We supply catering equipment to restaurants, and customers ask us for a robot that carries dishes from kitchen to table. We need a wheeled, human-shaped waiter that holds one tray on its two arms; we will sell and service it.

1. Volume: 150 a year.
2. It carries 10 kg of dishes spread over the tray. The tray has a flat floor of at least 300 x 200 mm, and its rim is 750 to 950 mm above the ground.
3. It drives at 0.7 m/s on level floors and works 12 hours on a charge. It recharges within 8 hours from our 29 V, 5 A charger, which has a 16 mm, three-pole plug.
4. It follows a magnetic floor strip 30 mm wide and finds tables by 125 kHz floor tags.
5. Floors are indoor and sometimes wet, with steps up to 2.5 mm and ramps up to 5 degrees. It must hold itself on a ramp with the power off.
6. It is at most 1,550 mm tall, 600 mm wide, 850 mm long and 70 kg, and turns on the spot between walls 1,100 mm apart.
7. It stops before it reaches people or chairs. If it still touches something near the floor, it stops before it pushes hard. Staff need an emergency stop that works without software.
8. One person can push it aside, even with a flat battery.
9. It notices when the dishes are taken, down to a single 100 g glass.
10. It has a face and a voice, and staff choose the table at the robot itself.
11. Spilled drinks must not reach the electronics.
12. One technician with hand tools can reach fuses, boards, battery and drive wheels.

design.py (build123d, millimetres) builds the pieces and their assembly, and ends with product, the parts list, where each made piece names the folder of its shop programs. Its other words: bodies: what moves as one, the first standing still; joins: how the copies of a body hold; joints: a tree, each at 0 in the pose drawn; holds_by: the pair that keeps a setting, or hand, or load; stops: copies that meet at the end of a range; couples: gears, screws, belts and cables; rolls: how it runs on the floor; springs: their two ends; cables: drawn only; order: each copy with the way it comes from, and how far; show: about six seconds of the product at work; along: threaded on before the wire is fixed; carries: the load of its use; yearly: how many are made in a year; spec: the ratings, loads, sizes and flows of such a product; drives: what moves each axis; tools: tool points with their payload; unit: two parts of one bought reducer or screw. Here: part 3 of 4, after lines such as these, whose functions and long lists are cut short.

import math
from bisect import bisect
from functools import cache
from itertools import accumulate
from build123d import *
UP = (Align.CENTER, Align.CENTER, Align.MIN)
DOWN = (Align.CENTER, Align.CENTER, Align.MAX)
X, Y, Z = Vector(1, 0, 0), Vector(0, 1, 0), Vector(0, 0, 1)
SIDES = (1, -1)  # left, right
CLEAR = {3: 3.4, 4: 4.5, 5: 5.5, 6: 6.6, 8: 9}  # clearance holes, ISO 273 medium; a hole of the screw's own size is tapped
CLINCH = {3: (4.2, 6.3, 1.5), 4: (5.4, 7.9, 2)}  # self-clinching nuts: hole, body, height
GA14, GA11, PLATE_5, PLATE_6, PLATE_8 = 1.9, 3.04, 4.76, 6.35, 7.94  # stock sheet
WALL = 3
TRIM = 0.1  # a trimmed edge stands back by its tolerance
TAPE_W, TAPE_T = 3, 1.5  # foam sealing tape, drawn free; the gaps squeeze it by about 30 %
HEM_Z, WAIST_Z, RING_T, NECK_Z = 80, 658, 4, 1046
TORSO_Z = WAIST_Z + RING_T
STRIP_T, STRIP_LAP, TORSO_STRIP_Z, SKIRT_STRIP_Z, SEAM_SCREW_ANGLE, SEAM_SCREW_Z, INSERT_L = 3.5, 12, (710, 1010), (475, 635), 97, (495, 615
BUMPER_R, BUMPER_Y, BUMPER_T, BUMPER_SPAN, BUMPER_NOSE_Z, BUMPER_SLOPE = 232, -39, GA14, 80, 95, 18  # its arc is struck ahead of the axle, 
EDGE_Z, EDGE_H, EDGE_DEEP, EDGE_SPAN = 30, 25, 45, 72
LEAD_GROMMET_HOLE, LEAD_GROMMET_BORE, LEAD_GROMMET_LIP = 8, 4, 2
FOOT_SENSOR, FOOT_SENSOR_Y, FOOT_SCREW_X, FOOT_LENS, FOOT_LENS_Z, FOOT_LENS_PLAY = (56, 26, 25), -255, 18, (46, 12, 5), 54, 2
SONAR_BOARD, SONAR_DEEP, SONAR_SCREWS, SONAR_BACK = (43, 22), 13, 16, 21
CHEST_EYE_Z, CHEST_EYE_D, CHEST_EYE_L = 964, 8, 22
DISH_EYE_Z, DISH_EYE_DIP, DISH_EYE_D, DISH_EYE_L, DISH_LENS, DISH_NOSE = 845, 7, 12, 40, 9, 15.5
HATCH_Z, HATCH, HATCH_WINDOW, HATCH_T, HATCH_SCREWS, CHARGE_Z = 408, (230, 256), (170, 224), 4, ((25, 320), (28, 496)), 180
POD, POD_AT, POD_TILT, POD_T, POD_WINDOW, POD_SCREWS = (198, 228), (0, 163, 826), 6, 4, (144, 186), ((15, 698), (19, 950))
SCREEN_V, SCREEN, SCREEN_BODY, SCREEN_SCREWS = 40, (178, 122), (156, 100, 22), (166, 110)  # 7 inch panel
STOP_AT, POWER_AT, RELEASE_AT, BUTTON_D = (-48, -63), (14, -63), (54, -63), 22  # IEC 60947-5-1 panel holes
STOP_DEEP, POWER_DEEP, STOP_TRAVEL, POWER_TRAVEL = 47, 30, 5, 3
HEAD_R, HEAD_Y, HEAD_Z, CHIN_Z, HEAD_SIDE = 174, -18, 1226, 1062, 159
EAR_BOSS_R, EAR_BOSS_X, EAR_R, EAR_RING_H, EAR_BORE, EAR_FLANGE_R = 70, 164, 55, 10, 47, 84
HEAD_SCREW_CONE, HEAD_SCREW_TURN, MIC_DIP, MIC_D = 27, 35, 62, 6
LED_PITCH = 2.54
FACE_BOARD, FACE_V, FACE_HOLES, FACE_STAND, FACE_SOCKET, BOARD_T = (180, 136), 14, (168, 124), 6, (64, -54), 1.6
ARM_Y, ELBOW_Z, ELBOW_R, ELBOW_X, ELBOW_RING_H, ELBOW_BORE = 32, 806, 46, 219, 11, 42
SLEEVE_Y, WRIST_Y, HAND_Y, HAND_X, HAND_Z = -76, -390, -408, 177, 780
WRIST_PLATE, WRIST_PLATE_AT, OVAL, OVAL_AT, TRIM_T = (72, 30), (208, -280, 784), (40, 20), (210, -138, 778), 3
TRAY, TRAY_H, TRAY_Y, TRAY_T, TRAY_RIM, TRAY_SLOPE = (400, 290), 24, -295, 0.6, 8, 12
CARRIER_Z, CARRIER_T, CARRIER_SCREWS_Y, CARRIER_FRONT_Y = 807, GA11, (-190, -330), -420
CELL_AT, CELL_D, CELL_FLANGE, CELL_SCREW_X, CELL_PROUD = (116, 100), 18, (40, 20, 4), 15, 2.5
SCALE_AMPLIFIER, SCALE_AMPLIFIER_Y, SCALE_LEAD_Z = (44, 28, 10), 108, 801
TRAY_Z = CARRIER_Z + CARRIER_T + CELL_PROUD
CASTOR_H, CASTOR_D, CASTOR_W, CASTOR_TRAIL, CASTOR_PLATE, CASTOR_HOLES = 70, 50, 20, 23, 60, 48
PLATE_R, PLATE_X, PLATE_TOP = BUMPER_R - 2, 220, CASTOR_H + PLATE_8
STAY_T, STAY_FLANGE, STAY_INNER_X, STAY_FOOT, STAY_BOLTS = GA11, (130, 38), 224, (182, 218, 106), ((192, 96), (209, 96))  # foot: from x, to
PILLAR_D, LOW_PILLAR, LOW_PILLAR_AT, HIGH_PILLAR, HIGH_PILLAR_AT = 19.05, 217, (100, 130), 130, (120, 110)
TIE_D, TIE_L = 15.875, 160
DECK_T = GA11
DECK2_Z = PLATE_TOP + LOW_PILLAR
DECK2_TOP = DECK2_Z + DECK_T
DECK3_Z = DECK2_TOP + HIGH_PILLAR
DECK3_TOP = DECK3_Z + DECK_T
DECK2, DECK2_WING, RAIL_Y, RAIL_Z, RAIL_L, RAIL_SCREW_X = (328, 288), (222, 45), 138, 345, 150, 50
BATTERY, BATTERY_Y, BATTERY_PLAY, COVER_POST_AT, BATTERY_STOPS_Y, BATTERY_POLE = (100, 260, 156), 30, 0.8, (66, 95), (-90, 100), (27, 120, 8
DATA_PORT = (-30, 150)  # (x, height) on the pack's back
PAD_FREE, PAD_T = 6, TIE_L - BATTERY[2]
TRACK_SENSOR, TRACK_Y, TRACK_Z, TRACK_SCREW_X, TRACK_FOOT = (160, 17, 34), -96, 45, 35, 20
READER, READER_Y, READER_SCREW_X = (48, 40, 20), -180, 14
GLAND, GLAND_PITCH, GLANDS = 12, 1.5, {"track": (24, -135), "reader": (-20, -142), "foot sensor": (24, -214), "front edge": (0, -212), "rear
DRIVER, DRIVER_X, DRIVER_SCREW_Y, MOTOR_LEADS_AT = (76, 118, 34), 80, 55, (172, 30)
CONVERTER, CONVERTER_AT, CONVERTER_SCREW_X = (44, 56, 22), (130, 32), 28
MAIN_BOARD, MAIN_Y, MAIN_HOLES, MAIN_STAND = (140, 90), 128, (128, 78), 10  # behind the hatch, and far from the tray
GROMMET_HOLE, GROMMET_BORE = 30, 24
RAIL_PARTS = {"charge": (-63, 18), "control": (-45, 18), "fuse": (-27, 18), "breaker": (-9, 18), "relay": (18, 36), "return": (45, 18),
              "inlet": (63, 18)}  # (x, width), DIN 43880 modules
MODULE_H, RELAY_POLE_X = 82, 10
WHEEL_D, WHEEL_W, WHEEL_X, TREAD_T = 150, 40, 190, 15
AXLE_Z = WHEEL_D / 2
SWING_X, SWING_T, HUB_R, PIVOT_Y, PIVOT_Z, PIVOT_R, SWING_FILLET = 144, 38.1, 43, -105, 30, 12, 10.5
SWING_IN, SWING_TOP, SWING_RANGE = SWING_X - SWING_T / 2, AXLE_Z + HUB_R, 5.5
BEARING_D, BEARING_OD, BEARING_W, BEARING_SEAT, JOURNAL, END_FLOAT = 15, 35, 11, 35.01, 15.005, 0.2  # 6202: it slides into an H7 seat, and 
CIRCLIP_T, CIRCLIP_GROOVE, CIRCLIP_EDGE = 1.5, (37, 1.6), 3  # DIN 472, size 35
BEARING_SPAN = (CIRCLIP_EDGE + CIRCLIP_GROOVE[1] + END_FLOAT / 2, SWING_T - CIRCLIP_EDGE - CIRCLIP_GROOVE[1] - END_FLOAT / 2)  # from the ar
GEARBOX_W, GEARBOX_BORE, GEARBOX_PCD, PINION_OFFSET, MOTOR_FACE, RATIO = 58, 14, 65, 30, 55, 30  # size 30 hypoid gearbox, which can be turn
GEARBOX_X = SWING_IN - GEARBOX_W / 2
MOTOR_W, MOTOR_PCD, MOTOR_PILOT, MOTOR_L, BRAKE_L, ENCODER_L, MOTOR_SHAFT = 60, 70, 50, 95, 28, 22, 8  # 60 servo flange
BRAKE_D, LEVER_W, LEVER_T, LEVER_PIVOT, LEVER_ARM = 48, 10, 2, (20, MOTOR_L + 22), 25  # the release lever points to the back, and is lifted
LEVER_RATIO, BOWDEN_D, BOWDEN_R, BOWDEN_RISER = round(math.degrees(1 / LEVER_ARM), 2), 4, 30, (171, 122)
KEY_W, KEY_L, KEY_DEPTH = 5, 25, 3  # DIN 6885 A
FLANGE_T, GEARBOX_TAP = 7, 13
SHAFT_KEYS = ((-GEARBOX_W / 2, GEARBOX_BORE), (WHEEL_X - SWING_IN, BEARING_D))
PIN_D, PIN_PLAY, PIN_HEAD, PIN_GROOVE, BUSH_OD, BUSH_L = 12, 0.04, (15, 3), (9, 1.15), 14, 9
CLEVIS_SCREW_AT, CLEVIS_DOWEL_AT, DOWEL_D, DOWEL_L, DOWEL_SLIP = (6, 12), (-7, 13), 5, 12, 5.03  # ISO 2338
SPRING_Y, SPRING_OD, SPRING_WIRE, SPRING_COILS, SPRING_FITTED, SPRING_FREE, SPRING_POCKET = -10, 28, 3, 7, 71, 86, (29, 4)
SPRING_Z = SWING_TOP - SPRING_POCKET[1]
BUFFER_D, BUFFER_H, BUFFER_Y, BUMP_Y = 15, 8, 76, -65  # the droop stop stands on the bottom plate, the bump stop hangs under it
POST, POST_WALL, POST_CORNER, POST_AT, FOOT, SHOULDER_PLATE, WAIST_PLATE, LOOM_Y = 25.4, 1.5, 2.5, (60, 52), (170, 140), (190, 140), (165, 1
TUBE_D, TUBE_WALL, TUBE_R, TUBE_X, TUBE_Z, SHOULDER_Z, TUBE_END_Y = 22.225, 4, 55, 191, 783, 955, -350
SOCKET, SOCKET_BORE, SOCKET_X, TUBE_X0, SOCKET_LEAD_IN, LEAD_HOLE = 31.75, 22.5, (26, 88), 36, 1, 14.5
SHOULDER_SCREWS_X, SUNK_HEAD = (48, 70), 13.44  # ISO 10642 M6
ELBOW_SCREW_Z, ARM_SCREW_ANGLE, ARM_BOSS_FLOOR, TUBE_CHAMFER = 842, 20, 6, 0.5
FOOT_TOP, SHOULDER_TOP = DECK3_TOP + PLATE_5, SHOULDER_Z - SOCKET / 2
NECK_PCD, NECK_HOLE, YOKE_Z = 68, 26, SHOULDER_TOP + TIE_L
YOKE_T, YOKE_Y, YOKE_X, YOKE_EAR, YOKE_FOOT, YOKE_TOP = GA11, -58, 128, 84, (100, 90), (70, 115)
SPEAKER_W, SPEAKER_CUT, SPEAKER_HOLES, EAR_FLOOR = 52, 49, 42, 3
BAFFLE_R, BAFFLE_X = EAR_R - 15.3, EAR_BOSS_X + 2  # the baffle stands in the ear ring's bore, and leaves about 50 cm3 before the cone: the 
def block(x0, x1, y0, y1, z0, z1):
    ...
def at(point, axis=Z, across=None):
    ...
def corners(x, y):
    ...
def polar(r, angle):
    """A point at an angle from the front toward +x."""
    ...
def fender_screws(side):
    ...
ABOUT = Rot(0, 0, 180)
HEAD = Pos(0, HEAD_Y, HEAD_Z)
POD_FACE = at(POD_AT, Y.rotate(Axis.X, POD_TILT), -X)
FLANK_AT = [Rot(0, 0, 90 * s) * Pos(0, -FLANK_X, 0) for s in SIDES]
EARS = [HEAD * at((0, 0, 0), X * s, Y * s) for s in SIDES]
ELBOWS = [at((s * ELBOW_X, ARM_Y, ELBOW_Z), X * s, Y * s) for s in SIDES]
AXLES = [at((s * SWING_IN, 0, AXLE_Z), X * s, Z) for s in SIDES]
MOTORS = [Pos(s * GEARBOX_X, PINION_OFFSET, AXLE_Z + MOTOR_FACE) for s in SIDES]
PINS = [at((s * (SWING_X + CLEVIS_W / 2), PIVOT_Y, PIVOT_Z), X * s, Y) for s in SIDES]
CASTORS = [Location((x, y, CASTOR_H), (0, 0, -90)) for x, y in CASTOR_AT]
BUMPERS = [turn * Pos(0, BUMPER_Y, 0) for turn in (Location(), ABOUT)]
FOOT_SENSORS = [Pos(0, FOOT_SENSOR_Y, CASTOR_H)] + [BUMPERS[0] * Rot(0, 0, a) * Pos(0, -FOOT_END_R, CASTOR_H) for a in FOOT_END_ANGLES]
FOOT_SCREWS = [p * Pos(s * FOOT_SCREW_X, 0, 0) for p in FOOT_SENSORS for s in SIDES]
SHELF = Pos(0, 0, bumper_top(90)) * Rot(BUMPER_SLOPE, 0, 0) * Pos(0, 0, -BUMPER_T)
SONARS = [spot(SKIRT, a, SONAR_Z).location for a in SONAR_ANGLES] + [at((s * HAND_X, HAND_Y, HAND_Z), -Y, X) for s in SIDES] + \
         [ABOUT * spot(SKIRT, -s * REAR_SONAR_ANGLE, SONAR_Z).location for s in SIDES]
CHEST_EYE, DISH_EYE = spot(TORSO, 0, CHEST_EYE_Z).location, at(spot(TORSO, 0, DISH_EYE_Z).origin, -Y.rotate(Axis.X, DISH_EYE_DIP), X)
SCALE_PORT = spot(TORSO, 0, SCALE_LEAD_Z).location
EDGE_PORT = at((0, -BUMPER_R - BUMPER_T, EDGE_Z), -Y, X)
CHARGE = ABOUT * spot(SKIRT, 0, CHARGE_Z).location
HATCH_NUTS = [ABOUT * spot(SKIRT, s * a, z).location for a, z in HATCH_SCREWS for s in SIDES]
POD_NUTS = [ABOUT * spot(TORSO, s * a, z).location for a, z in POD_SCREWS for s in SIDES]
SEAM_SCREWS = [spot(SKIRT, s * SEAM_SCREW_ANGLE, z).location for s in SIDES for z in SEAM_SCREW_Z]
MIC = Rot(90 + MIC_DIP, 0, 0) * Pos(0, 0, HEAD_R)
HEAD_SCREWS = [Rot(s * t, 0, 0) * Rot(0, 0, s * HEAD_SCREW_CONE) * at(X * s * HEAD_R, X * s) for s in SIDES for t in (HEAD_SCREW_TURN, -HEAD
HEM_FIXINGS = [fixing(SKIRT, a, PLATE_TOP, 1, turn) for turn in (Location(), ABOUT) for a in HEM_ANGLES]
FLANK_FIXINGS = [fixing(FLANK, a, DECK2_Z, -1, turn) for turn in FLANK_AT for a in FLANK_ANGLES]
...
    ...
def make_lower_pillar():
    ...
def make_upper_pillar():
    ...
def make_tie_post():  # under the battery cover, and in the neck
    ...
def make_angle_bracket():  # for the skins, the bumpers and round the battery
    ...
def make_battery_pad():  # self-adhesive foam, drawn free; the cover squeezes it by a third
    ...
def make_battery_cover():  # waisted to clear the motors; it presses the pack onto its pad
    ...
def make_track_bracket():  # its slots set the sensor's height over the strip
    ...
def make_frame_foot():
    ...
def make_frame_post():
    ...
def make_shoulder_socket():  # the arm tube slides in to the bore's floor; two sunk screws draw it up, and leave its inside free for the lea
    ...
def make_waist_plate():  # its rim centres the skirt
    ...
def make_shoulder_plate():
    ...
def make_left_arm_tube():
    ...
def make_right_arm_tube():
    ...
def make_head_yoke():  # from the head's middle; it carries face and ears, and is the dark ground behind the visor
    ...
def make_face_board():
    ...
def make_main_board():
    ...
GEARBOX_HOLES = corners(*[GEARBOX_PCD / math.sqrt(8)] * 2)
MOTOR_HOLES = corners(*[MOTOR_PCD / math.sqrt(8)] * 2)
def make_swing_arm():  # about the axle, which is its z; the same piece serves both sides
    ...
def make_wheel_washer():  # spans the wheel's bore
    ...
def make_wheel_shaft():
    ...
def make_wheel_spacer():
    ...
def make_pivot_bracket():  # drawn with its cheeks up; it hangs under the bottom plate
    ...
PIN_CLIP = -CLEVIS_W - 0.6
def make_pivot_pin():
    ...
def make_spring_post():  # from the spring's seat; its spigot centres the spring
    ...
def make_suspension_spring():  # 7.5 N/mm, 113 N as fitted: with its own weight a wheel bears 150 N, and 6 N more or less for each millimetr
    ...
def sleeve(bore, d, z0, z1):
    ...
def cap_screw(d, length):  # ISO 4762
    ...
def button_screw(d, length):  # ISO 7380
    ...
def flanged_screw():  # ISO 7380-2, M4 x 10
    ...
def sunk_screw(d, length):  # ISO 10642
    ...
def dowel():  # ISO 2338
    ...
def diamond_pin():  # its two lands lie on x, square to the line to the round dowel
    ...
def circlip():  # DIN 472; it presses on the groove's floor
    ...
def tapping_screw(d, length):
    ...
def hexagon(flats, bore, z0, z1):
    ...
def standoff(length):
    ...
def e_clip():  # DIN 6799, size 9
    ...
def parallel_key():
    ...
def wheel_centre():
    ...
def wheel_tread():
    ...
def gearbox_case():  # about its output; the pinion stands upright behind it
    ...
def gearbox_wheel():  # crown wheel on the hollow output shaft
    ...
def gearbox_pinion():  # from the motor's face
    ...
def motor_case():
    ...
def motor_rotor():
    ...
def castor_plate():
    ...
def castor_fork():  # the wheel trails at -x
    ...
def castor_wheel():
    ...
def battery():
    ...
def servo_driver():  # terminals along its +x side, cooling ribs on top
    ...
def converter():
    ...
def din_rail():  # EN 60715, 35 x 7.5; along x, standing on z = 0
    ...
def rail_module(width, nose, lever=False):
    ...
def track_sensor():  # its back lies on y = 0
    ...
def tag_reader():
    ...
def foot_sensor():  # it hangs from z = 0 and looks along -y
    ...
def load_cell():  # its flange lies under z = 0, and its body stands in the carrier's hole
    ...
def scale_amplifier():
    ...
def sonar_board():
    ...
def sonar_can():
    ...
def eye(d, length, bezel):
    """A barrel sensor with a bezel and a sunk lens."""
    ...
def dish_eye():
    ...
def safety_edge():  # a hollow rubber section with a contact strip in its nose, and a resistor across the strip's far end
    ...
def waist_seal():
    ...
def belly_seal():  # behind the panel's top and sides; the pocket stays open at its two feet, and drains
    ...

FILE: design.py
def touch_screen():
    with BuildPart() as screen:
        with BuildSketch():
            RectangleRounded(*SCREEN, 5)
            add(round_holes((3.2, corners(SCREEN_SCREWS[0] / 2, SCREEN_SCREWS[1] / 2))), mode=Mode.SUBTRACT)
        extrude(amount=4)
        with BuildSketch():
            RectangleRounded(*SCREEN_BODY[:2], 3)
        extrude(amount=-SCREEN_BODY[2])
        add(block(-77, 77, -44, 44, 2, 5), mode=Mode.SUBTRACT)
    return screen.part


def stop_body():
    return turned((0, -16), (11, -16), (11, 0.5), (14.75, 0.5), (14.75, 11.5), (8.1, 11.5), (8.1, 10), (9.1, 10), (9.1, -2.1), (0, -2.1))


def stop_head():
    return turned((0, 3), (9, 3), (9, 9.9), (8, 9.9), (8, 20), (20, 20), (20, 32), (17, 36.5), (9, 39), (0, 39))


@cache
def button_key():
    return turned((0, -4), (9.2, -4), (9.2, -2.1), (8.5, -2.1), (8.5, 2.5), (0, 2.5))


@cache
def button_body():
    return turned((0, -30), (9.5, -30), (9.5, -16), (11, -16), (11, 0), (12.5, 0), (12, 2.2), (8.6, 2.2), (8.6, -2), (9.3, -2), (9.3, -7.1), (0, -7.1))


@cache
def speaker_frame():
    with BuildPart() as frame:
        with BuildSketch():
            RectangleRounded(SPEAKER_W, SPEAKER_W, 5)
            add(round_holes((CLEAR[3], corners(SPEAKER_HOLES / 2, SPEAKER_HOLES / 2)), (45, [(0, 0)])), mode=Mode.SUBTRACT)
        extrude(amount=1)
        add(turned((22.5, 0), (23.5, 0), (15, -18), (0, -18), (0, -17), (14.3, -17)))
    return frame.part


@cache
def face_led():  # 5 mm lamp
    with BuildPart() as lamp:
        with BuildSketch(Plane.XZ):
            with BuildLine():
                Polyline((0, 8.6), (0, 0), (2.9, 0), (2.9, 1), (2.5, 1), (2.5, 6.1))
                RadiusArc((2.5, 6.1), (0, 8.6), -2.5)
            make_face()
        revolve(axis=Axis.Z)
        with GridLocations(0, LED_PITCH, 1, 2):
            Cylinder(0.35, BOARD_T + 1.5, align=DOWN)
    return lamp.part


def tray():  # stainless catering tray with a rolled rim
    floor = [v - 2 * (TRAY_RIM + TRAY_SLOPE) for v in TRAY]
    with BuildPart() as dish:
        with BuildSketch(Plane.XY.offset(TRAY_H)):
            RectangleRounded(*TRAY, 24 + TRAY_SLOPE + TRAY_RIM)
        extrude(amount=-3)
        fillet(dish.edges().filter_by(Axis.Z, reverse=True), 1.2)
        for inset, mode in ((0, Mode.ADD), (TRAY_T, Mode.SUBTRACT)):
            with BuildPart(mode=mode) as well:
                with BuildSketch(Plane.XY.offset(inset)):
                    RectangleRounded(floor[0] - inset, floor[1] - inset, 24 - inset / 2)
                extrude(amount=TRAY_H, taper=-math.degrees(math.atan(TRAY_SLOPE / TRAY_H)))
                fillet(well.faces().sort_by(Axis.Z)[0].edges(), 8 - inset)
    return dish.part


def stop_contacts():
    with BuildPart() as contacts:
        with BuildSketch(Plane.XY.offset(-16)):
            RectangleRounded(29.5, 29.5, 2)
        extrude(amount=-6)
        with Locations((0, 0, -STOP_DEEP)):
            with GridLocations(10, 0, 2, 1):
                Box(9.7, 38, STOP_DEEP - 22, align=UP)
    return contacts.part


@cache
def motor_brake():  # with a lug on which the release cable's sheath bears
    y, z = LEVER_PIVOT
    with BuildPart() as brake:
        add(sleeve(MOTOR_SHAFT + 0.2, BRAKE_D, MOTOR_L, MOTOR_L + BRAKE_L))
        add(block(-LEVER_W / 2, LEVER_W / 2, y, y + LEVER_ARM + LEVER_W / 2, MOTOR_L + 3, MOTOR_L + 7))
        add(holes(BOWDEN_D + 0.2, [Pos(0, y + LEVER_ARM, MOTOR_L)], 20), mode=Mode.SUBTRACT)
        add(block(-LEVER_W / 2 - 0.1, LEVER_W / 2 + 0.1, y - 3, BRAKE_D, z - LEVER_T, z + LEVER_T), mode=Mode.SUBTRACT)
        add(holes(LEVER_T + 0.1, [at((0, y, z), X)], LEVER_W + 6.2), mode=Mode.SUBTRACT)
    return brake.part


@cache
def brake_lever():
    y, z = LEVER_PIVOT
    with BuildPart() as lever:
        add(block(-LEVER_W / 2, LEVER_W / 2, y - 2, y + LEVER_ARM + LEVER_W / 2, z - LEVER_T / 2, z + LEVER_T / 2))
        add(holes(LEVER_T, [at((0, y, z), X)], LEVER_W + 6))
        add(holes(BOWDEN_D + 0.2, [Pos(0, y + LEVER_ARM, z)], 10), mode=Mode.SUBTRACT)
    return lever.part


@cache
def motor_encoder():
    foot = MOTOR_L + BRAKE_L
    return turned((4.1, foot), (24, foot), (24, foot + ENCODER_L - 2), (22, foot + ENCODER_L), (0, foot + ENCODER_L), (0, foot + 15), (4.1, foot + 15))


@cache
def flanged_bush():  # its flange lies on z = 0
    r, out = PIN_D / 2 + 0.03, BUSH_OD / 2
    return turned((r, 1), (10, 1), (10, 0), (out, 0), (out, 1 - BUSH_L), (r, 1 - BUSH_L))


@cache
def rubber_buffer():
    return turned((0, 1), (BUFFER_D / 2, 1), (BUFFER_D / 2 - 1, BUFFER_H), (0, BUFFER_H))


@cache
def buffer_stud():
    return turned((0, 1), (BUFFER_D / 2, 1), (BUFFER_D / 2, 0), (2, 0), (2, -10), (0, -10))


@cache
def grommet():
    bore, hole = GROMMET_BORE / 2, GROMMET_HOLE / 2
    return turned((bore, -4), (hole - 0.6, -4), (hole + 0.5, -0.6), (hole + 0.5, 0), (hole - 0.05, 0), (hole - 0.05, DECK_T), (hole + 2, DECK_T), (hole + 2, DECK_T + 2), (bore, DECK_T + 2))


@cache
def lead_grommet(wall):  # the wall lies under z = 0
    bore, hole, lip = LEAD_GROMMET_BORE / 2, LEAD_GROMMET_HOLE / 2, LEAD_GROMMET_LIP
    return turned((bore, -wall - lip), (hole - 0.3, -wall - lip), (hole + 0.7, -wall - 0.5), (hole + 0.7, -wall), (hole - 0.05, -wall), (hole - 0.05, 0), (hole + lip, 0),
                  (hole + lip - 0.5, lip), (bore, lip))


@cache
def cable_gland():  # its thread points to -z
    with BuildPart() as gland:
        add(turned((3.25, -8), (GLAND / 2, -8), (GLAND / 2, 5.5), (7.4, 5.5), (7.4, 17), (5.5, 21), (2, 21), (2, 12), (3.25, 12)))
        for z0, z1 in ((0, 3.5), (5.5, 12)):  # body and dome nut
            add(hexagon(15, GLAND - 1, z0, z1))
    return gland.part


@cache
def tube_bush():  # its flange lies on the tube's end at z = 0
    grip = TUBE_D / 2 - TUBE_WALL + 0.2
    return turned((6.4, 1.5), (10, 1.5), (10, 0), (grip, 0), (grip, -8), (grip - 0.5, -9), (6.4, -9))


@cache
def clinch_nut(d):
    shank, body, high = CLINCH[d]
    return turned((d / 2, -0.9), (shank / 2, -0.9), (shank / 2, 0), (body / 2, 0), (body / 2, high), (d / 2, high))


@cache
def rivet_nut():
    return turned((2.35, 1), (4.5, 1), (4.5, 0), (3, 0), (3, -10), (2, -10), (2, -5.5), (2.35, -5.5))


def charge_socket():  # GX16, with its contacts sunk in the insulator; its flange lies behind the skirt
    with BuildPart() as socket:
        add(turned((0, -7.5), (8, -7.5), (8, -2.5), (9.5, -2.5), (9.5, 0), (8, 0), (8, 11.5), (6.6, 11.5), (6.6, 1), (5.9, 1), (5.9, 10.5), (0, 10.5)))
        with Locations((0, 0, 2)):
            with PolarLocations(3.8, 3):
                Cylinder(1.1, 9.5, align=UP, mode=Mode.SUBTRACT)
    return socket.part


def charge_cap():
    return turned((8, 6.5), (9.5, 6.5), (9.5, 12.5), (8.5, 13.5), (0, 13.5), (0, 11.5), (8, 11.5))


@cache
def speaker_magnet():
    return turned((0, -18), (20, -18), (20, -32), (0, -32))


@cache
def speaker_cone():
    return turned((0, -10), (8, -13), (19, 0.8), (22.4, 0.6), (22.4, 1), (20.5, 2.4), (18.6, 1), (7.8, -12.4), (0, -9.6))


# ---- Where the copies sit

FLIP = Rot(180, 0, 0)


def each(places, *offsets):
    return [p * q for p in places for q in offsets]


def level(points, z, axis=Z):
    return [at((x, y, z), axis, X) for x, y in points]


def pair(x, y):
    return [(s * x, y) for s in SIDES]


SWING_ARMS = [at((s * SWING_X, 0, AXLE_Z), X, Y) for s in SIDES]
BUSHES = [at((s * SWING_X + k * SWING_T / 2, PIVOT_Y, PIVOT_Z), X * k) for s in SIDES for k in SIDES]
BEARINGS = each(AXLES, Pos(0, 0, BEARING_SPAN[0]), Pos(0, 0, BEARING_SPAN[1] - BEARING_W))
CIRCLIPS = each(AXLES, Pos(0, 0, CIRCLIP_EDGE + 0.05), Pos(0, 0, SWING_T - CIRCLIP_EDGE - CIRCLIP_T - 0.05))
DIAMOND_PINS = [at((x, y, PLATE_TOP), -Z, Z.cross(Vector(*CLEVIS_DOWEL_AT))) for x, y in CLEVIS_DOWELS[1::2]]
BUMPER_SCREWS = each(BUMPERS, *BUMPER_HOLES)
KEYS = each(AXLES, *[at((d / 2 - KEY_DEPTH, 0, z), X, Z) for z, d in SHAFT_KEYS])
WHEELS = each(AXLES, Pos(0, 0, WHEEL_X - SWING_IN))
SPRING_SEATS = level(pair(SWING_X, SPRING_Y), SPRING_Z + SPRING_FITTED)
BUFFERS = level(pair(SWING_X, BUFFER_Y), PLATE_TOP) + level(pair(SWING_X, BUMP_Y), CASTOR_H, -Z)
DRIVERS = [Location((s * DRIVER_X, 0, DECK2_TOP), (0, 0, 90 - 90 * s)) for s in SIDES]
RAIL = at((0, RAIL_Y, RAIL_Z), Y, -X)
MODULES = {name: Pos(x, 0, 0) * RAIL for name, (x, width) in RAIL_PARTS.items()}
CONVERTERS = level([(CONVERTER_AT[0], s * CONVERTER_AT[1]) for s in SIDES], DECK3_TOP)
MAIN = Pos(0, MAIN_Y, DECK3_TOP + MAIN_STAND)
FACE_STANDS = each([FACE], *[Pos(x, y, -FACE_STAND) for x, y in corners(FACE_HOLES[0] / 2, FACE_HOLES[1] / 2)])
SPEAKERS = each(EARS, Pos(0, 0, BAFFLE_X))
DISPLAY, STOP, POWER, RELEASE = (POD_FACE * Pos(*p) for p in ((0, SCREEN_V), STOP_AT, POWER_AT, RELEASE_AT))
CHARGE_SOCKET = CHARGE * Pos(0, 0, -WALL - 0.2)
CARRIER = Pos(0, TRAY_Y, CARRIER_Z)
BRACKETS = BUMPER_BRACKETS + BATTERY_STOPS + [f[0] for f in HEM_FIXINGS + FLANK_FIXINGS + WAIST_FIXINGS]
PILLAR_SCREWS = level(corners(*LOW_PILLAR_AT), CASTOR_H, -Z) + level(corners(*HIGH_PILLAR_AT), DECK2_Z, -Z) + level(pair(SWING_X, SPRING_Y), DECK2_TOP) + \
                level(corners(*LOW_PILLAR_AT), DECK2_TOP) + level(corners(*HIGH_PILLAR_AT), FOOT_TOP)
TIE_SCREWS = level(COVER_POSTS, CASTOR_H, -Z) + level(COVER_POSTS, PLATE_TOP + TIE_L + DECK_T) + level(NECK_POSTS, SHOULDER_TOP - PLATE_6, -Z) + level(NECK_POSTS, YOKE_Z + YOKE_T)
DECK_SCREWS = level(corners(DRIVER_X, DRIVER_SCREW_Y), DECK2_TOP + 3) + level(CONVERTER_SCREWS, DECK3_TOP + 3) + \
              level(pair(TRACK_SCREW_X, TRACK_Y + TRACK_FOOT), CASTOR_H - GA14, -Z) + [at((s * TRACK_SCREW_X, TRACK_Y + GA14, TRACK_Z), Y) for s in SIDES] + \
              level(CUT_OFF_SCREWS, DECK3_TOP + 3)
SKIN_SCREWS = [f[2] for f in HEM_FIXINGS + WAIST_FIXINGS] + each(SEAM_SCREWS, Pos(0, 0, TRIM / 2))
FLANK_SCREWS = [f[2] for f in FLANK_FIXINGS]
FENDER_SCREWS = [turn * p for s, turn in zip(SIDES, FLANK_AT) for p in fender_screws(s)]
STAY_NUTS = each(FENDER_SCREWS, Pos(0, 0, -WALL - STAY_T) * FLIP)
DECK_NUTS = level(corners(DRIVER_X, DRIVER_SCREW_Y), DECK2_Z, -Z) + level(plan(f[1] for f in FLANK_FIXINGS), DECK2_TOP) + \
            [at((s * RAIL_SCREW_X, RAIL_Y - DECK_T, RAIL_Z), -Y) for s in SIDES] + level(CONVERTER_SCREWS, DECK3_Z, -Z) + level(plan(f[1] for f in WAIST_FIXINGS), WAIST_Z - DECK_T, -Z) + \
            level(CUT_OFF_SCREWS, DECK3_Z, -Z) + STAY_NUTS

GROMMETS = level(pair(*MOTOR_LEADS_AT), DECK2_Z) + level([(0, s * LOOM_Y) for s in SIDES], WAIST_Z - DECK_T) + [FACE * Pos(*FACE_SOCKET, -FACE_STAND) * FLIP]
SPEAKER_BOLTS = [Pos(x, y, 0) for x, y in corners(SPEAKER_HOLES / 2, SPEAKER_HOLES / 2)]
YOKE_NUTS = each(FACE_STANDS, Pos(0, 0, -YOKE_T) * FLIP) + each(each(EARS, *SPEAKER_BOLTS), Pos(0, 0, YOKE_X - YOKE_T) * FLIP)
SHOULDER_SCREWS = level([(s * x, ARM_Y) for s in SIDES for x in SHOULDER_SCREWS_X], SHOULDER_TOP + SOCKET)
TUBE_ENDS = [p for s in SIDES for p in (at((s * SOCKET_X[0], ARM_Y, SHOULDER_Z), -X * s), at((s * TUBE_X, TUBE_END_Y, TUBE_Z), -Y))]


# ---- Harness

def point(place, x=0.0, y=0.0, z=0.0):
    return tuple((place * Pos(x, y, z)).position)


def cable(d, finish, *way, moving=None):
    """A lead along corners, each rounded to 3.2 diameters or to its fourth figure. It starts on the moving body, if there is one."""
    spots = [Vector(p[:3]) for p in way]
    runs = [(b - a).normalized() for a, b in zip(spots, spots[1:])]
    through = [(spots[0], runs[0])]
    for corner, given, before, after in zip(spots[1:], way[1:], runs, runs[1:]):
        reach = (given[3] if len(given) > 3 else 3.2 * d) * math.tan(math.radians(before.get_angle(after)) / 2)
        through += [(corner - before * reach, before), (corner + after * reach, after)]
    through.append((spots[-1], runs[-1]))
    kept = [p for p, q in zip(through, [None] + through) if q is None or (p[0] - q[0]).dot(q[1]) > 0.5]
    return {"d": d, "finish": finish + " rubber", "through": [[moving if moving and k < 2 else "frame", [round(v, 2) for v in p], [round(v, 3) for v in run]]
                                                               for k, (p, run) in enumerate(kept)]}


def release_cable(k, s, side, through_waist):
    """A push-pull Bowden cable from a brake's lever, through the lug under it, round a hanging loop and up to the release button."""
    x, y, z = point(MOTORS[k], 0, LEVER_PIVOT[0] + LEVER_ARM, LEVER_PIVOT[1])
    riser, loop_z = (s * BOWDEN_RISER[0], BOWDEN_RISER[1]), z - 75
    near, end = behind(RELEASE, POWER_DEEP, -3 * s, run=BOWDEN_R)
    way = [(x, y, loop_z), (*riser, loop_z), (*riser, DECK3_TOP + 10), *through_waist, near]
    lead = cable(BOWDEN_D, "blue", (x, y, z), *[(*p, BOWDEN_R) for p in way], end, moving=side + " arm")
    lead["through"][0][0], lead["through"][-1][0] = side + " brake lever", "release key"
    return lead


def terminal(name, end, depth, *rises, x=0):
    """A terminal on top (1) or under (-1) a rail module, and points straight above or below it."""
    return [(RAIL_PARTS[name][0] + x, RAIL_Y + depth, RAIL_Z + end * (MODULE_H / 2 + rise)) for rise in (0, *rises)]


def socket(name, rise):
    return [point(MAIN, *SOCKETS[name], BOARD_T + h) for h in (0, rise)]


def behind(place, depth, x=0, y=0, run=18):
    """The straight approach to the back of a unit."""
    return [point(place, x, y, -depth - run), point(place, x, y, -depth)]


def in_ring(centre, r, k, count, *heights):
    """The k-th place of a bundle's ring, at some heights."""
    offset = polar(r, 360 * k / count)
    return [(centre[0] + offset.X, centre[1] + offset.Y, z) for z in heights]


def harness():
    pole_y, pole_z = BATTERY_Y + BATTERY_POLE[1], PLATE_TOP + PAD_T + BATTERY[2] + BATTERY_POLE[2]
    stud_z = PLATE_TOP + TIE_L + DECK_T + 6
    driver_z, converter_z, board_z, face_z = DECK2_TOP + DRIVER[2], DECK3_TOP + CONVERTER[2], MAIN.position.Z + BOARD_T, point(FACE, *FACE_SOCKET)[2]
    edge_y, loop_z, port_y = -DECK2[1] / 2 - 16, 135, BATTERY_Y + BATTERY[1] / 2 + 6

    def back(k):
        return in_ring((0, LOOM_Y), 8, k, 8, WAIST_Z - 40, WAIST_Z + 35)

    def front(name, k, rise):
        """Level from a socket, and up through the front grommet."""
        return [*socket(name, rise), *in_ring((0, -LOOM_Y), 7, k, 6, board_z + rise, WAIST_Z + 35)]

    def neck(k, top):
        return in_ring((0, HEAD_Y), 5.5, k, 4, SHOULDER_TOP - 45, top)

    def over_edge(name, z):
        """Forward between the frame's posts, and down before the decks."""
        x, _, top = socket(name, 22)[1]
        return [*socket(name, 22), (x, edge_y, top), (x, edge_y, z)]

    def over_back(name, rise, x, y, z):
        return [*socket(name, rise), (x, y, board_z + rise), (x, y, z)]

    def to_sonar(k, run=18):
        """Up from a hanging loop, which lets the skirt be stood aside."""
        near, plug = behind(SONARS[k], SONAR_BACK, run=run)
        return [(*near[:2], loop_z), near, plug]

    def through_gland(name, z):
        return [(*GLANDS[name], h) for h in (loop_z - 15, z)]

    def to_edge(s):
        return [*through_gland("front edge" if s < 0 else "rear edge", EDGE_Z), (0, s * (BUMPER_R + BUMPER_T + LEAD_GROMMET_LIP + 1 - BUMPER_Y), EDGE_Z)]

    def on_converter(x, y, rise):
        return [(CONVERTER_AT[0] + x, y, converter_z + h) for h in (rise, 0)]

    def on_cut_off(x, y, rise):
        return on_converter(x - 2 * CONVERTER_AT[0], y, rise)

    def on_driver(s, x, y, z):
        return [(s * (DRIVER_X + x), y, h) for h in (z, driver_z)]

    inlet_y, outlet_y = CONVERTER_AT[1] - 22, CONVERTER_AT[1] + 22
    leads = [
        cable(4.5, "red", *[(-BATTERY_POLE[0], pole_y, pole_z + h) for h in (0, 16)], *terminal("fuse", -1, 22, 16)[::-1]),
        cable(4.5, "black", *[(BATTERY_POLE[0], pole_y, pole_z + h) for h in (0, 16)], *terminal("return", -1, 26, 16)[::-1]),
        cable(4.5, "red", *terminal("fuse", 1, 14, 20), *terminal("breaker", 1, 42, 20)[::-1]),
        cable(4.5, "red", *terminal("breaker", -1, 30, 20), *terminal("relay", -1, 16, 20, x=RELAY_POLE_X)[::-1]),
        cable(3.5, "red", *terminal("relay", -1, 40, 12, x=RELAY_POLE_X), *terminal("relay", -1, 28, 12, x=-RELAY_POLE_X)[::-1]),
        cable(2.5, "green", *terminal("return", -1, 42, RAIL_Z - MODULE_H / 2 - stud_z - 22), (COVER_POSTS[2][0], RAIL_Y + 24, stud_z + 22), (*COVER_POSTS[2], stud_z + 22), (*COVER_POSTS[2], stud_z)),
        cable(4, "black", *behind(CHARGE_SOCKET, 7.5, run=16)[::-1], (0, 209, loop_z), (RAIL_PARTS["inlet"][0], RAIL_Y + 42, loop_z), *terminal("inlet", -1, 42)),
        cable(4, "black", *terminal("inlet", 1, 20, 36), *terminal("charge", 1, 20, 36)[::-1]),
        cable(4, "black", *terminal("charge", -1, 30, 60), (-30, port_y + 24, CHARGE_Z + 30), (0, port_y + 24, CHARGE_Z), (0, port_y, CHARGE_Z)),
        cable(2.5, "grey", *over_back("charger", 32, *terminal("inlet", 1, 44, x=5)[0])),
        cable(2.5, "red", *terminal("breaker", -1, 44, 14), *terminal("control", -1, 44, 14)[::-1]),
        cable(2.5, "red", *terminal("control", 1, 44, 135), (-35, 165, WAIST_Z - 90), *back(5), *behind(POWER, POWER_DEEP, 5)),
        cable(2.5, "red", *behind(POWER, POWER_DEEP, -5)[::-1], *back(6)[::-1], (-100, 80, WAIST_Z - 80), *on_cut_off(8, outlet_y, 70)),
        cable(2.5, "black", *behind(POWER, POWER_DEEP, 0, 5)[::-1], *in_ring((0, LOOM_Y), 8, 6.5, 8, WAIST_Z + 55, WAIST_Z - 30), (-108, 90, WAIST_Z - 80), *on_cut_off(-8, outlet_y, 70)),
        cable(2.5, "red", *on_cut_off(8, inlet_y, 24)[::-1], *on_converter(-8, inlet_y, 24)),
        cable(2.5, "black", *on_cut_off(-8, inlet_y, 30)[::-1], *on_converter(0, inlet_y, 30)),
        cable(3, "grey", *over_back("pack", 27, -84, 178, DATA_PORT[1]), (DATA_PORT[0], 178, DATA_PORT[1]), (DATA_PORT[0], port_y - 2, DATA_PORT[1])),
        release_cable(0, 1, "left", back(2)),
        release_cable(1, -1, "right", [(0, LOOM_Y, z) for z in (WAIST_Z - 25, WAIST_Z + 50)]),
        cable(2.5, "black", *terminal("return", 1, 44, 112, x=6), *on_converter(16, inlet_y, RAIL_Z + MODULE_H / 2 + 112 - converter_z)),
        cable(2.5, "red", *on_converter(-16, inlet_y, 14)[::-1], *on_converter(-16, -inlet_y, 14)),
        cable(2.5, "black", *on_converter(8, inlet_y, 14)[::-1], *on_converter(8, -inlet_y, 14)),
        cable(4, "grey", *on_converter(-8, outlet_y, board_z + 42 - converter_z)[::-1], *socket("supply", 42)[::-1]),
        cable(3.5, "grey", *on_converter(-8, -outlet_y, 90)[::-1], (20, 0, WAIST_Z - 80), *back(0), *behind(DISPLAY, SCREEN_BODY[2], 0, -10, 40)),
        cable(3, "grey", *socket("relay", 22), *terminal("relay", 1, 46, board_z + 22 - RAIL_Z - MODULE_H / 2, x=-6)[::-1]),
        cable(3.5, "grey", *socket("screen", 100), *back(4), *behind(DISPLAY, SCREEN_BODY[2], 20, -30)),
        cable(4.5, "yellow", *socket("stop", 100), *back(3), *behind(STOP, STOP_DEEP, 5)),
        cable(3.5, "yellow", *over_edge("front edge", loop_z - 15), *to_edge(-1)),
        cable(3.5, "yellow", *over_back("rear edge", 32, -116, 162, loop_z - 15), *to_edge(1)),
        cable(3.5, "grey", *over_edge("front sonar", loop_z), *to_sonar(0)),
        cable(3.5, "grey", *over_edge("track", loop_z), *through_gland("track", TRACK_Z), (GLANDS["track"][0], TRACK_Y - TRACK_SENSOR[1], TRACK_Z)),
        cable(3.5, "grey", *over_edge("reader", loop_z), *through_gland("reader", 56), (GLANDS["reader"][0], READER_Y + READER[1] / 2, 56)),
        cable(3.5, "grey", *over_edge("foot sensor", loop_z - 15), *through_gland("foot sensor", FOOT_LENS_Z), (GLANDS["foot sensor"][0], FOOT_SENSOR_Y + FOOT_SENSOR[1] / 2, FOOT_LENS_Z)),
        cable(3, "grey", *socket("scale", 86), (0, -LOOM_Y, board_z + 86), (0, -LOOM_Y, SCALE_LEAD_Z), (0, TRAY_Y + SCALE_AMPLIFIER_Y + SCALE_AMPLIFIER[1] / 2, SCALE_LEAD_Z)),
        cable(3, "grey", *front("chest eye", 5, 58), *behind(CHEST_EYE, CHEST_EYE_L, run=12)),
        cable(3, "grey", *front("dish eye", 0, 50), *behind(DISH_EYE, DISH_EYE_L, run=12)),
        cable(4, "grey", *front("face", 1, 64), *neck(0, face_z), (FACE_SOCKET[0], HEAD_Y, face_z), point(FACE, *FACE_SOCKET)),
    ]
    to_microphone = [*front("microphone", 3, 80), *neck(2, YOKE_Z + 20), (78, HEAD_Y - 10, YOKE_Z + 14), (70, YOKE_Y - 24, YOKE_Z), *behind(HEAD * MIC, 5, run=22)]
    leads += [cable(1.2, finish, *[(x + 0.7 * s, y + 0.7 * s, z) for x, y, z in to_microphone]) for s, finish in zip(SIDES, ("red", "black"))]
    for k, (s, side) in enumerate(zip(SIDES, ("left", "right"))):
        outer, lead_x, lead_y = s * (DRIVER_X + DRIVER[0] / 2), s * MOTOR_LEADS_AT[0], MOTOR_LEADS_AT[1]
        leads += [
            cable(3.5, "red", *terminal("relay", 1, 14, 14, x=RELAY_POLE_X * s), *on_driver(s, -16, 40, RAIL_Z + MODULE_H / 2 + 14)),
            cable(3.5, "black", *terminal("return", 1, 12 + 16 * k, 22 + 8 * k), *on_driver(s, 8, 40, RAIL_Z + MODULE_H / 2 + 22 + 8 * k)),
            cable(3.5, "grey", *over_edge(side + " driver", driver_z + 40), *on_driver(s, 0, -40, driver_z + 40)),
            cable(3.5, "grey", *over_edge(side + " sonar", loop_z), *to_sonar(1 + k)),
            cable(3.5, "grey", *over_back(side + " rear sonar", 22, s * 100, 176, loop_z), *to_sonar(5 + k)),
            cable(3, "grey", *front(side + " speaker", 2 + 2 * k, 72), *neck(1 + 2 * k, HEAD_Z - 12), (s * (BAFFLE_X - 32), HEAD_Y, HEAD_Z - 12)),
            cable(3, "grey", *socket(side + " hand", 90), (s * 22, LOOM_Y - 6, WAIST_Z - 65), *back(1 + 6 * k), (s * 10, LOOM_Y, SHOULDER_Z), (s * 10, ARM_Y, SHOULDER_Z),
                  (s * TUBE_X, ARM_Y, SHOULDER_Z, TUBE_R), (s * TUBE_X, ARM_Y, TUBE_Z, TUBE_R), (s * TUBE_X, TUBE_END_Y - 6, TUBE_Z), *behind(SONARS[3 + k], SONAR_BACK, run=10)),
        ]
        near, plug = (point(FOOT_SENSORS[1 + k], 0, FOOT_SENSOR[1] / 2 + h, -4) for h in (24, 0))  # from the nose's foot sensor to the ends', clipped under the bottom plate
        leads.append(cable(3.5, "grey", *[(s * x, y, near[2]) for x, y in ((24, FOOT_SENSOR_Y + FOOT_SENSOR[1] / 2), (24, -232), (36, -208), (36, near[1]))], near, plug))
        cell_x, cell_y, under = s * (CELL_AT[0] - CELL_FLANGE[0] / 2), CELL_AT[1], -CELL_FLANGE[2] / 2  # the cells' leads are taped under the carrier's bars
        for way in ([(cell_x, cell_y), (s * SCALE_AMPLIFIER[0] / 2, cell_y)], [(cell_x, -cell_y), (s * 8, -cell_y), (s * 8, SCALE_AMPLIFIER_Y - SCALE_AMPLIFIER[1] / 2)]):
            leads.append(cable(2, "black", *[point(CARRIER, x, y, under) for x, y in way]))
        for d, finish, r, y, z in ((6, "orange", MOTOR_W / 2, -7, 55), (3, "black", BRAKE_D / 2, 0, MOTOR_L + 6), (4, "green", 23, 7, MOTOR_L + BRAKE_L + 5)):  # windings, brake, encoder
            start = point(MOTORS[k], s * r, y, z)
            leads.append(cable(d, finish, start, (lead_x, lead_y + y, start[2]), *[(x, lead_y + y, DECK2_TOP + 24) for x in (lead_x, outer)], moving=side + " arm"))
    return leads


if __name__ == "__main__":
    assembly = Compound(children=[
        Pos(0, 0, CASTOR_H) * make_bottom_plate(),  # Bottom plate-1
        *[p * castor_plate() for p in CASTORS],  # Castor plate
        *[p * castor_fork() for p in CASTORS],  # Castor fork
        *[p * castor_wheel() for p in CASTORS],  # Castor wheel
        *[p * button_screw(6, 10) for p in level(CASTOR_SCREWS, CASTOR_H - 2, -Z)],  # Castor screw
        *[p * dowel() for p in level(CLEVIS_DOWELS[::2], PLATE_TOP, -Z)],  # Pivot bracket dowel
        *[p * diamond_pin() for p in DIAMOND_PINS],  # Diamond pin
        *[p * make_pivot_bracket() for p in level(pair(SWING_X, PIVOT_Y), CASTOR_H, -Z)],  # Pivot bracket
        *[p * cap_screw(6, 16) for p in level(CLEVIS_HOLES, PLATE_TOP)],  # Pivot bracket screw
        *[p * rubber_buffer() for p in BUFFERS],  # Buffer
        *[p * buffer_stud() for p in BUFFERS],  # Buffer stud
        Pos(0, TRACK_Y, CASTOR_H) * FLIP * make_track_bracket(),  # Track bracket-1
        Pos(0, TRACK_Y, TRACK_Z) * track_sensor(),  # Track sensor-1
        Pos(0, READER_Y, CASTOR_H) * tag_reader(),  # Tag reader-1
        *[p * cap_screw(4, 25) for p in level(pair(READER_SCREW_X, READER_Y), CASTOR_H - READER[2], -Z)],  # Reader screw
        *[p * foot_sensor() for p in FOOT_SENSORS],  # Foot sensor
        *[p * cap_screw(4, 30) for p in level(plan(FOOT_SCREWS), CASTOR_H - FOOT_SENSOR[2], -Z)],  # Foot sensor screw
        *[p * cable_gland() for p in level(GLANDS.values(), PLATE_TOP)],  # Cable gland
        Pos(0, 0, CASTOR_H) * FLIP * make_left_fender_stay(),  # Left fender stay-1
        Pos(0, 0, CASTOR_H) * FLIP * make_right_fender_stay(),  # Right fender stay-1
        *[p * button_screw(6, 10) for p in level(STAY_SCREWS, CASTOR_H - STAY_T, -Z)],  # Stay screw
        *[p * make_angle_bracket() for p in BRACKETS],  # Angle bracket
        *[p * cap_screw(4, 10) for p in BASE_BRACKET_SCREWS + [f[1] for f in FLANK_FIXINGS]],  # Bracket screw

        *[p * make_swing_arm() for p in SWING_ARMS],  # Swing arm
        *[p * flanged_bush() for p in BUSHES],  # Pivot bush
        *[p * make_pivot_pin() for p in PINS],  # Pivot pin
        *[p * e_clip() for p in each(PINS, Pos(0, 0, PIN_CLIP - 1.12))],  # Pin clip
        *[p * make_wheel_shaft() for p in AXLES],  # Wheel shaft
        *[p * sleeve(BEARING_D, 21.4, 0, BEARING_W) for p in BEARINGS],  # Bearing inner ring
        *[p * sleeve(22, BEARING_OD, 0, BEARING_W) for p in BEARINGS],  # Bearing outer ring
        *[p * circlip() for p in CIRCLIPS],  # Bearing circlip
        *[p * parallel_key() for p in KEYS],  # Shaft key
        *[p * gearbox_case() for p in level(pair(GEARBOX_X, 0), AXLE_Z)],  # Gearbox case
        *[p * gearbox_wheel() for p in each(AXLES, Pos(0, 0, -GEARBOX_W / 2))],  # Crown wheel
        *[p * gearbox_pinion() for p in MOTORS],  # Pinion
        *[p * cap_screw(6, 50) for p in each(AXLES, *[Pos(u, v, SWING_T) for u, v in GEARBOX_HOLES])],  # Gearbox screw
        *[p * motor_case() for p in MOTORS],  # Motor case
        *[p * sleeve(31, 52, 22, MOTOR_L - 22) for p in MOTORS],  # Motor stator
        *[p * motor_rotor() for p in MOTORS],  # Motor rotor
        *[p * motor_brake() for p in MOTORS],  # Motor brake
        *[p * brake_lever() for p in MOTORS],  # Motor brake lever
        *[p * motor_encoder() for p in MOTORS],  # Motor encoder
        *[p * cap_screw(5, 16) for p in each(MOTORS, *[Pos(u, v, FLANGE_T) for u, v in MOTOR_HOLES])],  # Motor screw
        *[p * make_wheel_spacer() for p in each(AXLES, Pos(0, 0, BEARING_SPAN[1]))],  # Wheel spacer
        *[p * wheel_centre() for p in WHEELS],  # Wheel centre
        *[p * wheel_tread() for p in WHEELS],  # Wheel tread
        *[p * make_wheel_washer() for p in each(WHEELS, Pos(0, 0, WHEEL_W / 2))],  # Wheel washer
        *[p * cap_screw(6, 16) for p in each(WHEELS, Pos(0, 0, WHEEL_W / 2 + PLATE_5))],  # Wheel screw
        *[p * make_suspension_spring() for p in level(pair(SWING_X, SPRING_Y), SPRING_Z)],  # Suspension spring
        *[p * make_spring_post() for p in SPRING_SEATS],  # Spring post

        Pos(0, BATTERY_Y, PLATE_TOP) * make_battery_pad(),  # Battery pad-1
        Pos(0, BATTERY_Y, PLATE_TOP + PAD_T) * battery(),  # Battery-1
        *[p * make_tie_post() for p in level(COVER_POSTS, PLATE_TOP) + level(NECK_POSTS, SHOULDER_TOP)],  # Tie post
        Pos(0, BATTERY_Y, PLATE_TOP + TIE_L) * make_battery_cover(),  # Battery cover-1
        *[p * cap_screw(6, 16) for p in TIE_SCREWS],  # Tie screw
        *[p * make_lower_pillar() for p in level(corners(*LOW_PILLAR_AT), PLATE_TOP)],  # Lower pillar
        *[p * make_upper_pillar() for p in level(corners(*HIGH_PILLAR_AT), DECK2_TOP)],  # Upper pillar
        *[p * cap_screw(8, 20) for p in PILLAR_SCREWS],  # Pillar screw
        Pos(0, 0, DECK2_Z) * make_second_deck(),  # Second deck-1
        Pos(0, 0, DECK3_Z) * make_third_deck(),  # Third deck-1
        *[p * grommet() for p in GROMMETS],  # Grommet
        *[p * clinch_nut(4) for p in DECK_NUTS],  # Deck nut
        *[p * servo_driver() for p in DRIVERS],  # Servo driver
        *[p * cap_screw(4, 8) for p in DECK_SCREWS],  # Deck screw
        RAIL * din_rail(),  # Rail-1
        *[p * button_screw(4, 6) for p in each([RAIL], *[Pos(s * RAIL_SCREW_X, 0, 1) for s in SIDES])],  # Rail screw
        MODULES["fuse"] * rail_module(RAIL_PARTS["fuse"][1], 16),  # Fuse holder-1
        MODULES["control"] * rail_module(RAIL_PARTS["control"][1], 16),  # Control fuse holder-1
        MODULES["breaker"] * rail_module(RAIL_PARTS["breaker"][1], 19, True),  # Breaker-1
        MODULES["relay"] * rail_module(RAIL_PARTS["relay"][1], 16),  # Drive relay-1
        MODULES["return"] * rail_module(RAIL_PARTS["return"][1], 4),  # Return block-1
        MODULES["charge"] * rail_module(RAIL_PARTS["charge"][1], 16),  # Charge fuse holder-1
        MODULES["inlet"] * rail_module(RAIL_PARTS["inlet"][1], 4),  # Charge terminal-1
        CONVERTERS[0] * converter(),  # Converter 12 V-1
        CONVERTERS[1] * converter(),  # Converter 5 V-1
        Pos(-CONVERTER_AT[0], CONVERTER_AT[1], DECK3_TOP) * converter(),  # Low-charge cut-off-1
        *[p * standoff(MAIN_STAND) for p in level(MAIN_STANDS, DECK3_TOP)],  # Main standoff
        MAIN * make_main_board(),  # Main board-1
        *[p * button_screw(3, 6) for p in level(MAIN_STANDS, DECK3_TOP + MAIN_STAND + BOARD_T) + each(FACE_STANDS, Pos(0, 0, FACE_STAND + BOARD_T))],  # Board screw

        Pos(0, 0, DECK3_TOP) * make_frame_foot(),  # Frame foot-1
        *[p * make_frame_post() for p in level(corners(*POST_AT), FOOT_TOP)],  # Frame post
        Pos(0, 0, WAIST_Z - DECK_T) * make_waist_plate(),  # Waist plate-1
        Pos(0, 0, SHOULDER_TOP - PLATE_6) * make_shoulder_plate(),  # Shoulder plate-1
        *[at((s * SOCKET_X[0], ARM_Y, SHOULDER_Z), X * s, Z) * make_shoulder_socket() for s in SIDES],  # Shoulder socket
        Pos() * make_left_arm_tube(),  # Left arm tube-1
        Pos() * make_right_arm_tube(),  # Right arm tube-1
        *[p * tube_bush() for p in TUBE_ENDS],  # Tube bush
        *[p * sunk_screw(6, 10) for p in SHOULDER_SCREWS],  # Shoulder screw

        Pos() * make_skirt_front(),  # Skirt front-1
        Pos() * make_skirt_back(),  # Skirt back-1
        Pos() * make_left_skirt_strip(),  # Left skirt strip-1
        Pos() * make_right_skirt_strip(),  # Right skirt strip-1
        *[p * sleeve(4, 5, -INSERT_L, 0) for p in each(SEAM_SCREWS, Pos(0, 0, -WALL - 2 * TRIM))],  # Seam insert
        Pos(0, 0, WAIST_Z) * make_waist_ring(),  # Waist ring-1
        *[Pos(0, 0, z) * waist_seal() for z in (WAIST_Z - TAPE_T, TORSO_Z)],  # Waist seal
        Pos() * make_belly_panel(),  # Belly panel-1
        Pos() * belly_seal(),  # Belly seal-1
        FLANK_AT[0] * make_left_flank(),  # Left flank-1
        FLANK_AT[1] * make_right_flank(),  # Right flank-1
        BUMPERS[0] * make_front_bumper(),  # Front bumper-1
        BUMPERS[1] * make_rear_bumper(),  # Rear bumper-1
        *[p * make_bumper_shelf() for p in each(BUMPERS, SHELF)],  # Bumper shelf
        *[p * safety_edge() for p in BUMPERS],  # Safety edge
        *[p * lead_grommet(2) for p in each(BUMPERS, EDGE_PORT)],  # Edge grommet
        *[p * button_screw(4, 10) for p in SKIN_SCREWS],  # Skin screw
        *[p * button_screw(4, 10) for p in FLANK_SCREWS],  # Flank screw
        *[p * flanged_screw() for p in each(FENDER_SCREWS, Pos(0, 0, 1.5 * TRIM))],  # Fender screw
        *[p * button_screw(4, 8) for p in BUMPER_SCREWS],  # Bumper screw
        *[f[1] * cap_screw(4, 14) for f in WAIST_FIXINGS],  # Waist screw
        Pos() * make_hatch(),  # Hatch-1
        *[p * rivet_nut() for p in HATCH_NUTS + POD_NUTS],  # Rivet nut
        *[p * button_screw(4, 16) for p in each(HATCH_NUTS + POD_NUTS, Pos(0, 0, HATCH_T - 0.3))],  # Cover screw
        CHARGE_SOCKET * charge_socket(),  # Charge socket-1
        CHARGE * hexagon(18, 16, 0, 2),  # Charge socket nut-1
        CHARGE_SOCKET * charge_cap(),  # Charge socket cap-1
        *[p * make_sonar_holder() for p in SONARS],  # Sonar holder
        *[p * sonar_board() for p in SONARS],  # Sonar board
        *[p * sonar_can() for p in cans(SONARS)],  # Sonar can
        *[p * tapping_screw(2.2, 6.5) for p in each(SONARS, *[Pos(0, s * SONAR_SCREWS / 2, -SONAR_DEEP - BOARD_T) * FLIP for s in SIDES])],  # Sonar screw

        Pos() * make_torso_front(),  # Torso front-1
        Pos() * make_torso_back(),  # Torso back-1

        *[p * make_torso_strip() for p in (Pos(), ABOUT)],  # Torso strip
        CHEST_EYE * eye(CHEST_EYE_D, CHEST_EYE_L, CHEST_EYE_D + 3),  # Chest sensor-1
        DISH_EYE * make_dish_holder(),  # Dish sensor holder-1
        DISH_EYE * dish_eye(),  # Dish sensor-1
        SCALE_PORT * lead_grommet(WALL),  # Scale grommet-1
        Pos() * make_back_panel(),  # Back panel-1
        DISPLAY * touch_screen(),  # Screen case-1
        DISPLAY * block(-76.9, 76.9, -43.9, 43.9, 2, 3.8),  # Screen glass-1
        *[p * tapping_screw(2.9, 13) for p in each([DISPLAY], *[Pos(x, y, 4) for x, y in corners(SCREEN_SCREWS[0] / 2, SCREEN_SCREWS[1] / 2)])],  # Screen screw
        STOP * sleeve(BUTTON_D + 0.3, 60, 0, 0.5),  # Stop disc-1
        STOP * stop_body(),  # Stop body-1
        STOP * stop_head(),  # Stop head-1
        STOP * sleeve(BUTTON_D, 29, -POD_T - 6, -POD_T),  # Stop nut-1
        STOP * stop_contacts(),  # Stop contacts-1
        POWER * button_body(),  # Power button body-1
        POWER * button_key(),  # Power button key-1
        POWER * hexagon(25, BUTTON_D, -POD_T - 3, -POD_T),  # Power button nut-1
        RELEASE * button_body(),  # Release button body-1
        RELEASE * button_key(),  # Release button key-1
        RELEASE * hexagon(25, BUTTON_D, -POD_T - 3, -POD_T),  # Release button nut-1
        Pos(0, 0, NECK_Z) * make_collar(),  # Collar-1

        Pos() * make_left_upper_arm(),  # Left upper arm-1
        Pos() * make_right_upper_arm(),  # Right upper arm-1
        *[at((s * (ELBOW_X - 14), ARM_Y, ELBOW_SCREW_Z), X * s) * button_screw(4, 8) for s in SIDES],  # Elbow screw
        *[at((s * ARM_SCREW.X, ARM_SCREW.Y + ARM_BOSS_FLOOR, ARM_SCREW.Z), Y) * cap_screw(4, 10) for s in SIDES],  # Upper arm screw
        *[p * make_elbow_ring() for p in ELBOWS],  # Elbow ring
        *[p * make_elbow_cap() for p in each(ELBOWS, Pos(0, 0, ELBOW_RING_H - 3))],  # Elbow cap
        Pos() * make_left_forearm(),  # Left forearm-1
        Pos() * make_right_forearm(),  # Right forearm-1
        *[at((s * WRIST_PLATE_AT[0], *WRIST_PLATE_AT[1:]), X * s, Y) * make_wrist_plate() for s in SIDES],  # Wrist plate
        *[at((s * OVAL_AT[0], *OVAL_AT[1:]), X * s, Y) * make_forearm_oval() for s in SIDES],  # Forearm oval
        Pos() * make_left_hand(),  # Left hand-1
        Pos() * make_right_hand(),  # Right hand-1
        *[p * tapping_screw(2.9, 9.5) for p in (HAND_SCREW, Pos(-2 * HAND_X, 0, 0) * HAND_SCREW)],  # Hand screw
        CARRIER * make_tray_carrier(),  # Tray carrier-1
        *[p * button_screw(4, 20) for p in level([(s * TUBE_X, y) for s in SIDES for y in CARRIER_SCREWS_Y], CARRIER_Z + CARRIER_T)],  # Carrier screw
        *[CARRIER * Pos(x, y, 0) * load_cell() for x, y in corners(*CELL_AT)],  # Load cell
        *[CARRIER * p * button_screw(3, 6) for p in level(CELL_SCREWS, CARRIER_T)],  # Load cell screw
        CARRIER * Pos(0, SCALE_AMPLIFIER_Y, 0) * scale_amplifier(),  # Scale amplifier-1
        Pos(0, TRAY_Y, TRAY_Z) * tray(),  # Tray-1

        HEAD * make_head_yoke(),  # Head yoke-1
        *[p * clinch_nut(3) for p in YOKE_NUTS],  # Yoke nut
        *[p * standoff(FACE_STAND) for p in FACE_STANDS],  # Face standoff
        FACE * make_face_board(),  # Face board-1
        *[FACE * Pos(x, y, BOARD_T) * face_led() for x, y in FACE_DOTS],  # Face LED
        *[p * make_ear_housing() for p in EARS],  # Ear housing
        *[p * speaker_frame() for p in SPEAKERS],  # Speaker frame
        *[p * speaker_magnet() for p in SPEAKERS],  # Speaker magnet
        *[p * speaker_cone() for p in SPEAKERS],  # Speaker cone
        *[p * cap_screw(3, 45) for p in each(each(SPEAKERS, *SPEAKER_BOLTS), Pos(0, 0, 1))],  # Speaker screw
        HEAD * make_head_front(),  # Head front-1
        HEAD * make_visor(),  # Visor-1
        HEAD * MIC * turned((0, -5), (MIC_D / 2, -5), (MIC_D / 2, 0), (0, 0)),  # Microphone-1
        HEAD * make_head_back(),  # Head back-1
        *[HEAD * p * tapping_screw(2.9, 9.5) for p in HEAD_SCREWS],  # Head screw
        *[p * make_ear_ring() for p in each(EARS, Pos(0, 0, EAR_BOSS_X))],  # Ear ring
        *[p * make_ear_cap() for p in each(EARS, Pos(0, 0, EAR_BOSS_X + EAR_RING_H - 3))],  # Ear cap
    ])


# ---- Product

def one(name, *numbers):
    return [f"{name}-{k}" for k in numbers or (1,)]


def run(name, first, last):
    return one(name, *range(first, last + 1))


def put(copies, way=None, travel=40, **more):
    return {"put": copies, **({"from": [round(v, 4) for v in way], "travel": travel} if way else {}), **more}


def outward(place):
    return tuple(Plane(place).z_dir)


def singly(name, first, places, travel=30):
    """Each copy comes in along its own axis."""
    return [put(one(name, first + k), outward(p), travel) for k, p in enumerate(places)]


def group(name, steps, way, travel):
    return [{"group": name, "steps": steps}, put(["@" + name], way, travel)]


def made(material, finish, *names, **more):
    return {name: {"folder": name.lower().replace(" ", "_"), "material": material, "finish": finish, **more} for name in names}


def standard(size, *names, **more):
    return {name: {"bought": size, **more} for name in names}


def unit(title, *parts):
    """The pieces of a bought unit from (name, material, finish, grams, threads...)."""
    return {name: {"bought": title, "material": material, "finish": finish, "grams": grams, **({"threads": threads} if threads else {})}
            for name, material, finish, grams, *threads in parts}


def thread(male, d, pitch, start, end):
    return {"male": male, "d": d, "pitch": pitch, "from": list(start), "to": list(end)}


def axial(male, d, pitch, z0, z1):
    return thread(male, d, pitch, (0, 0, z0), (0, 0, z1))
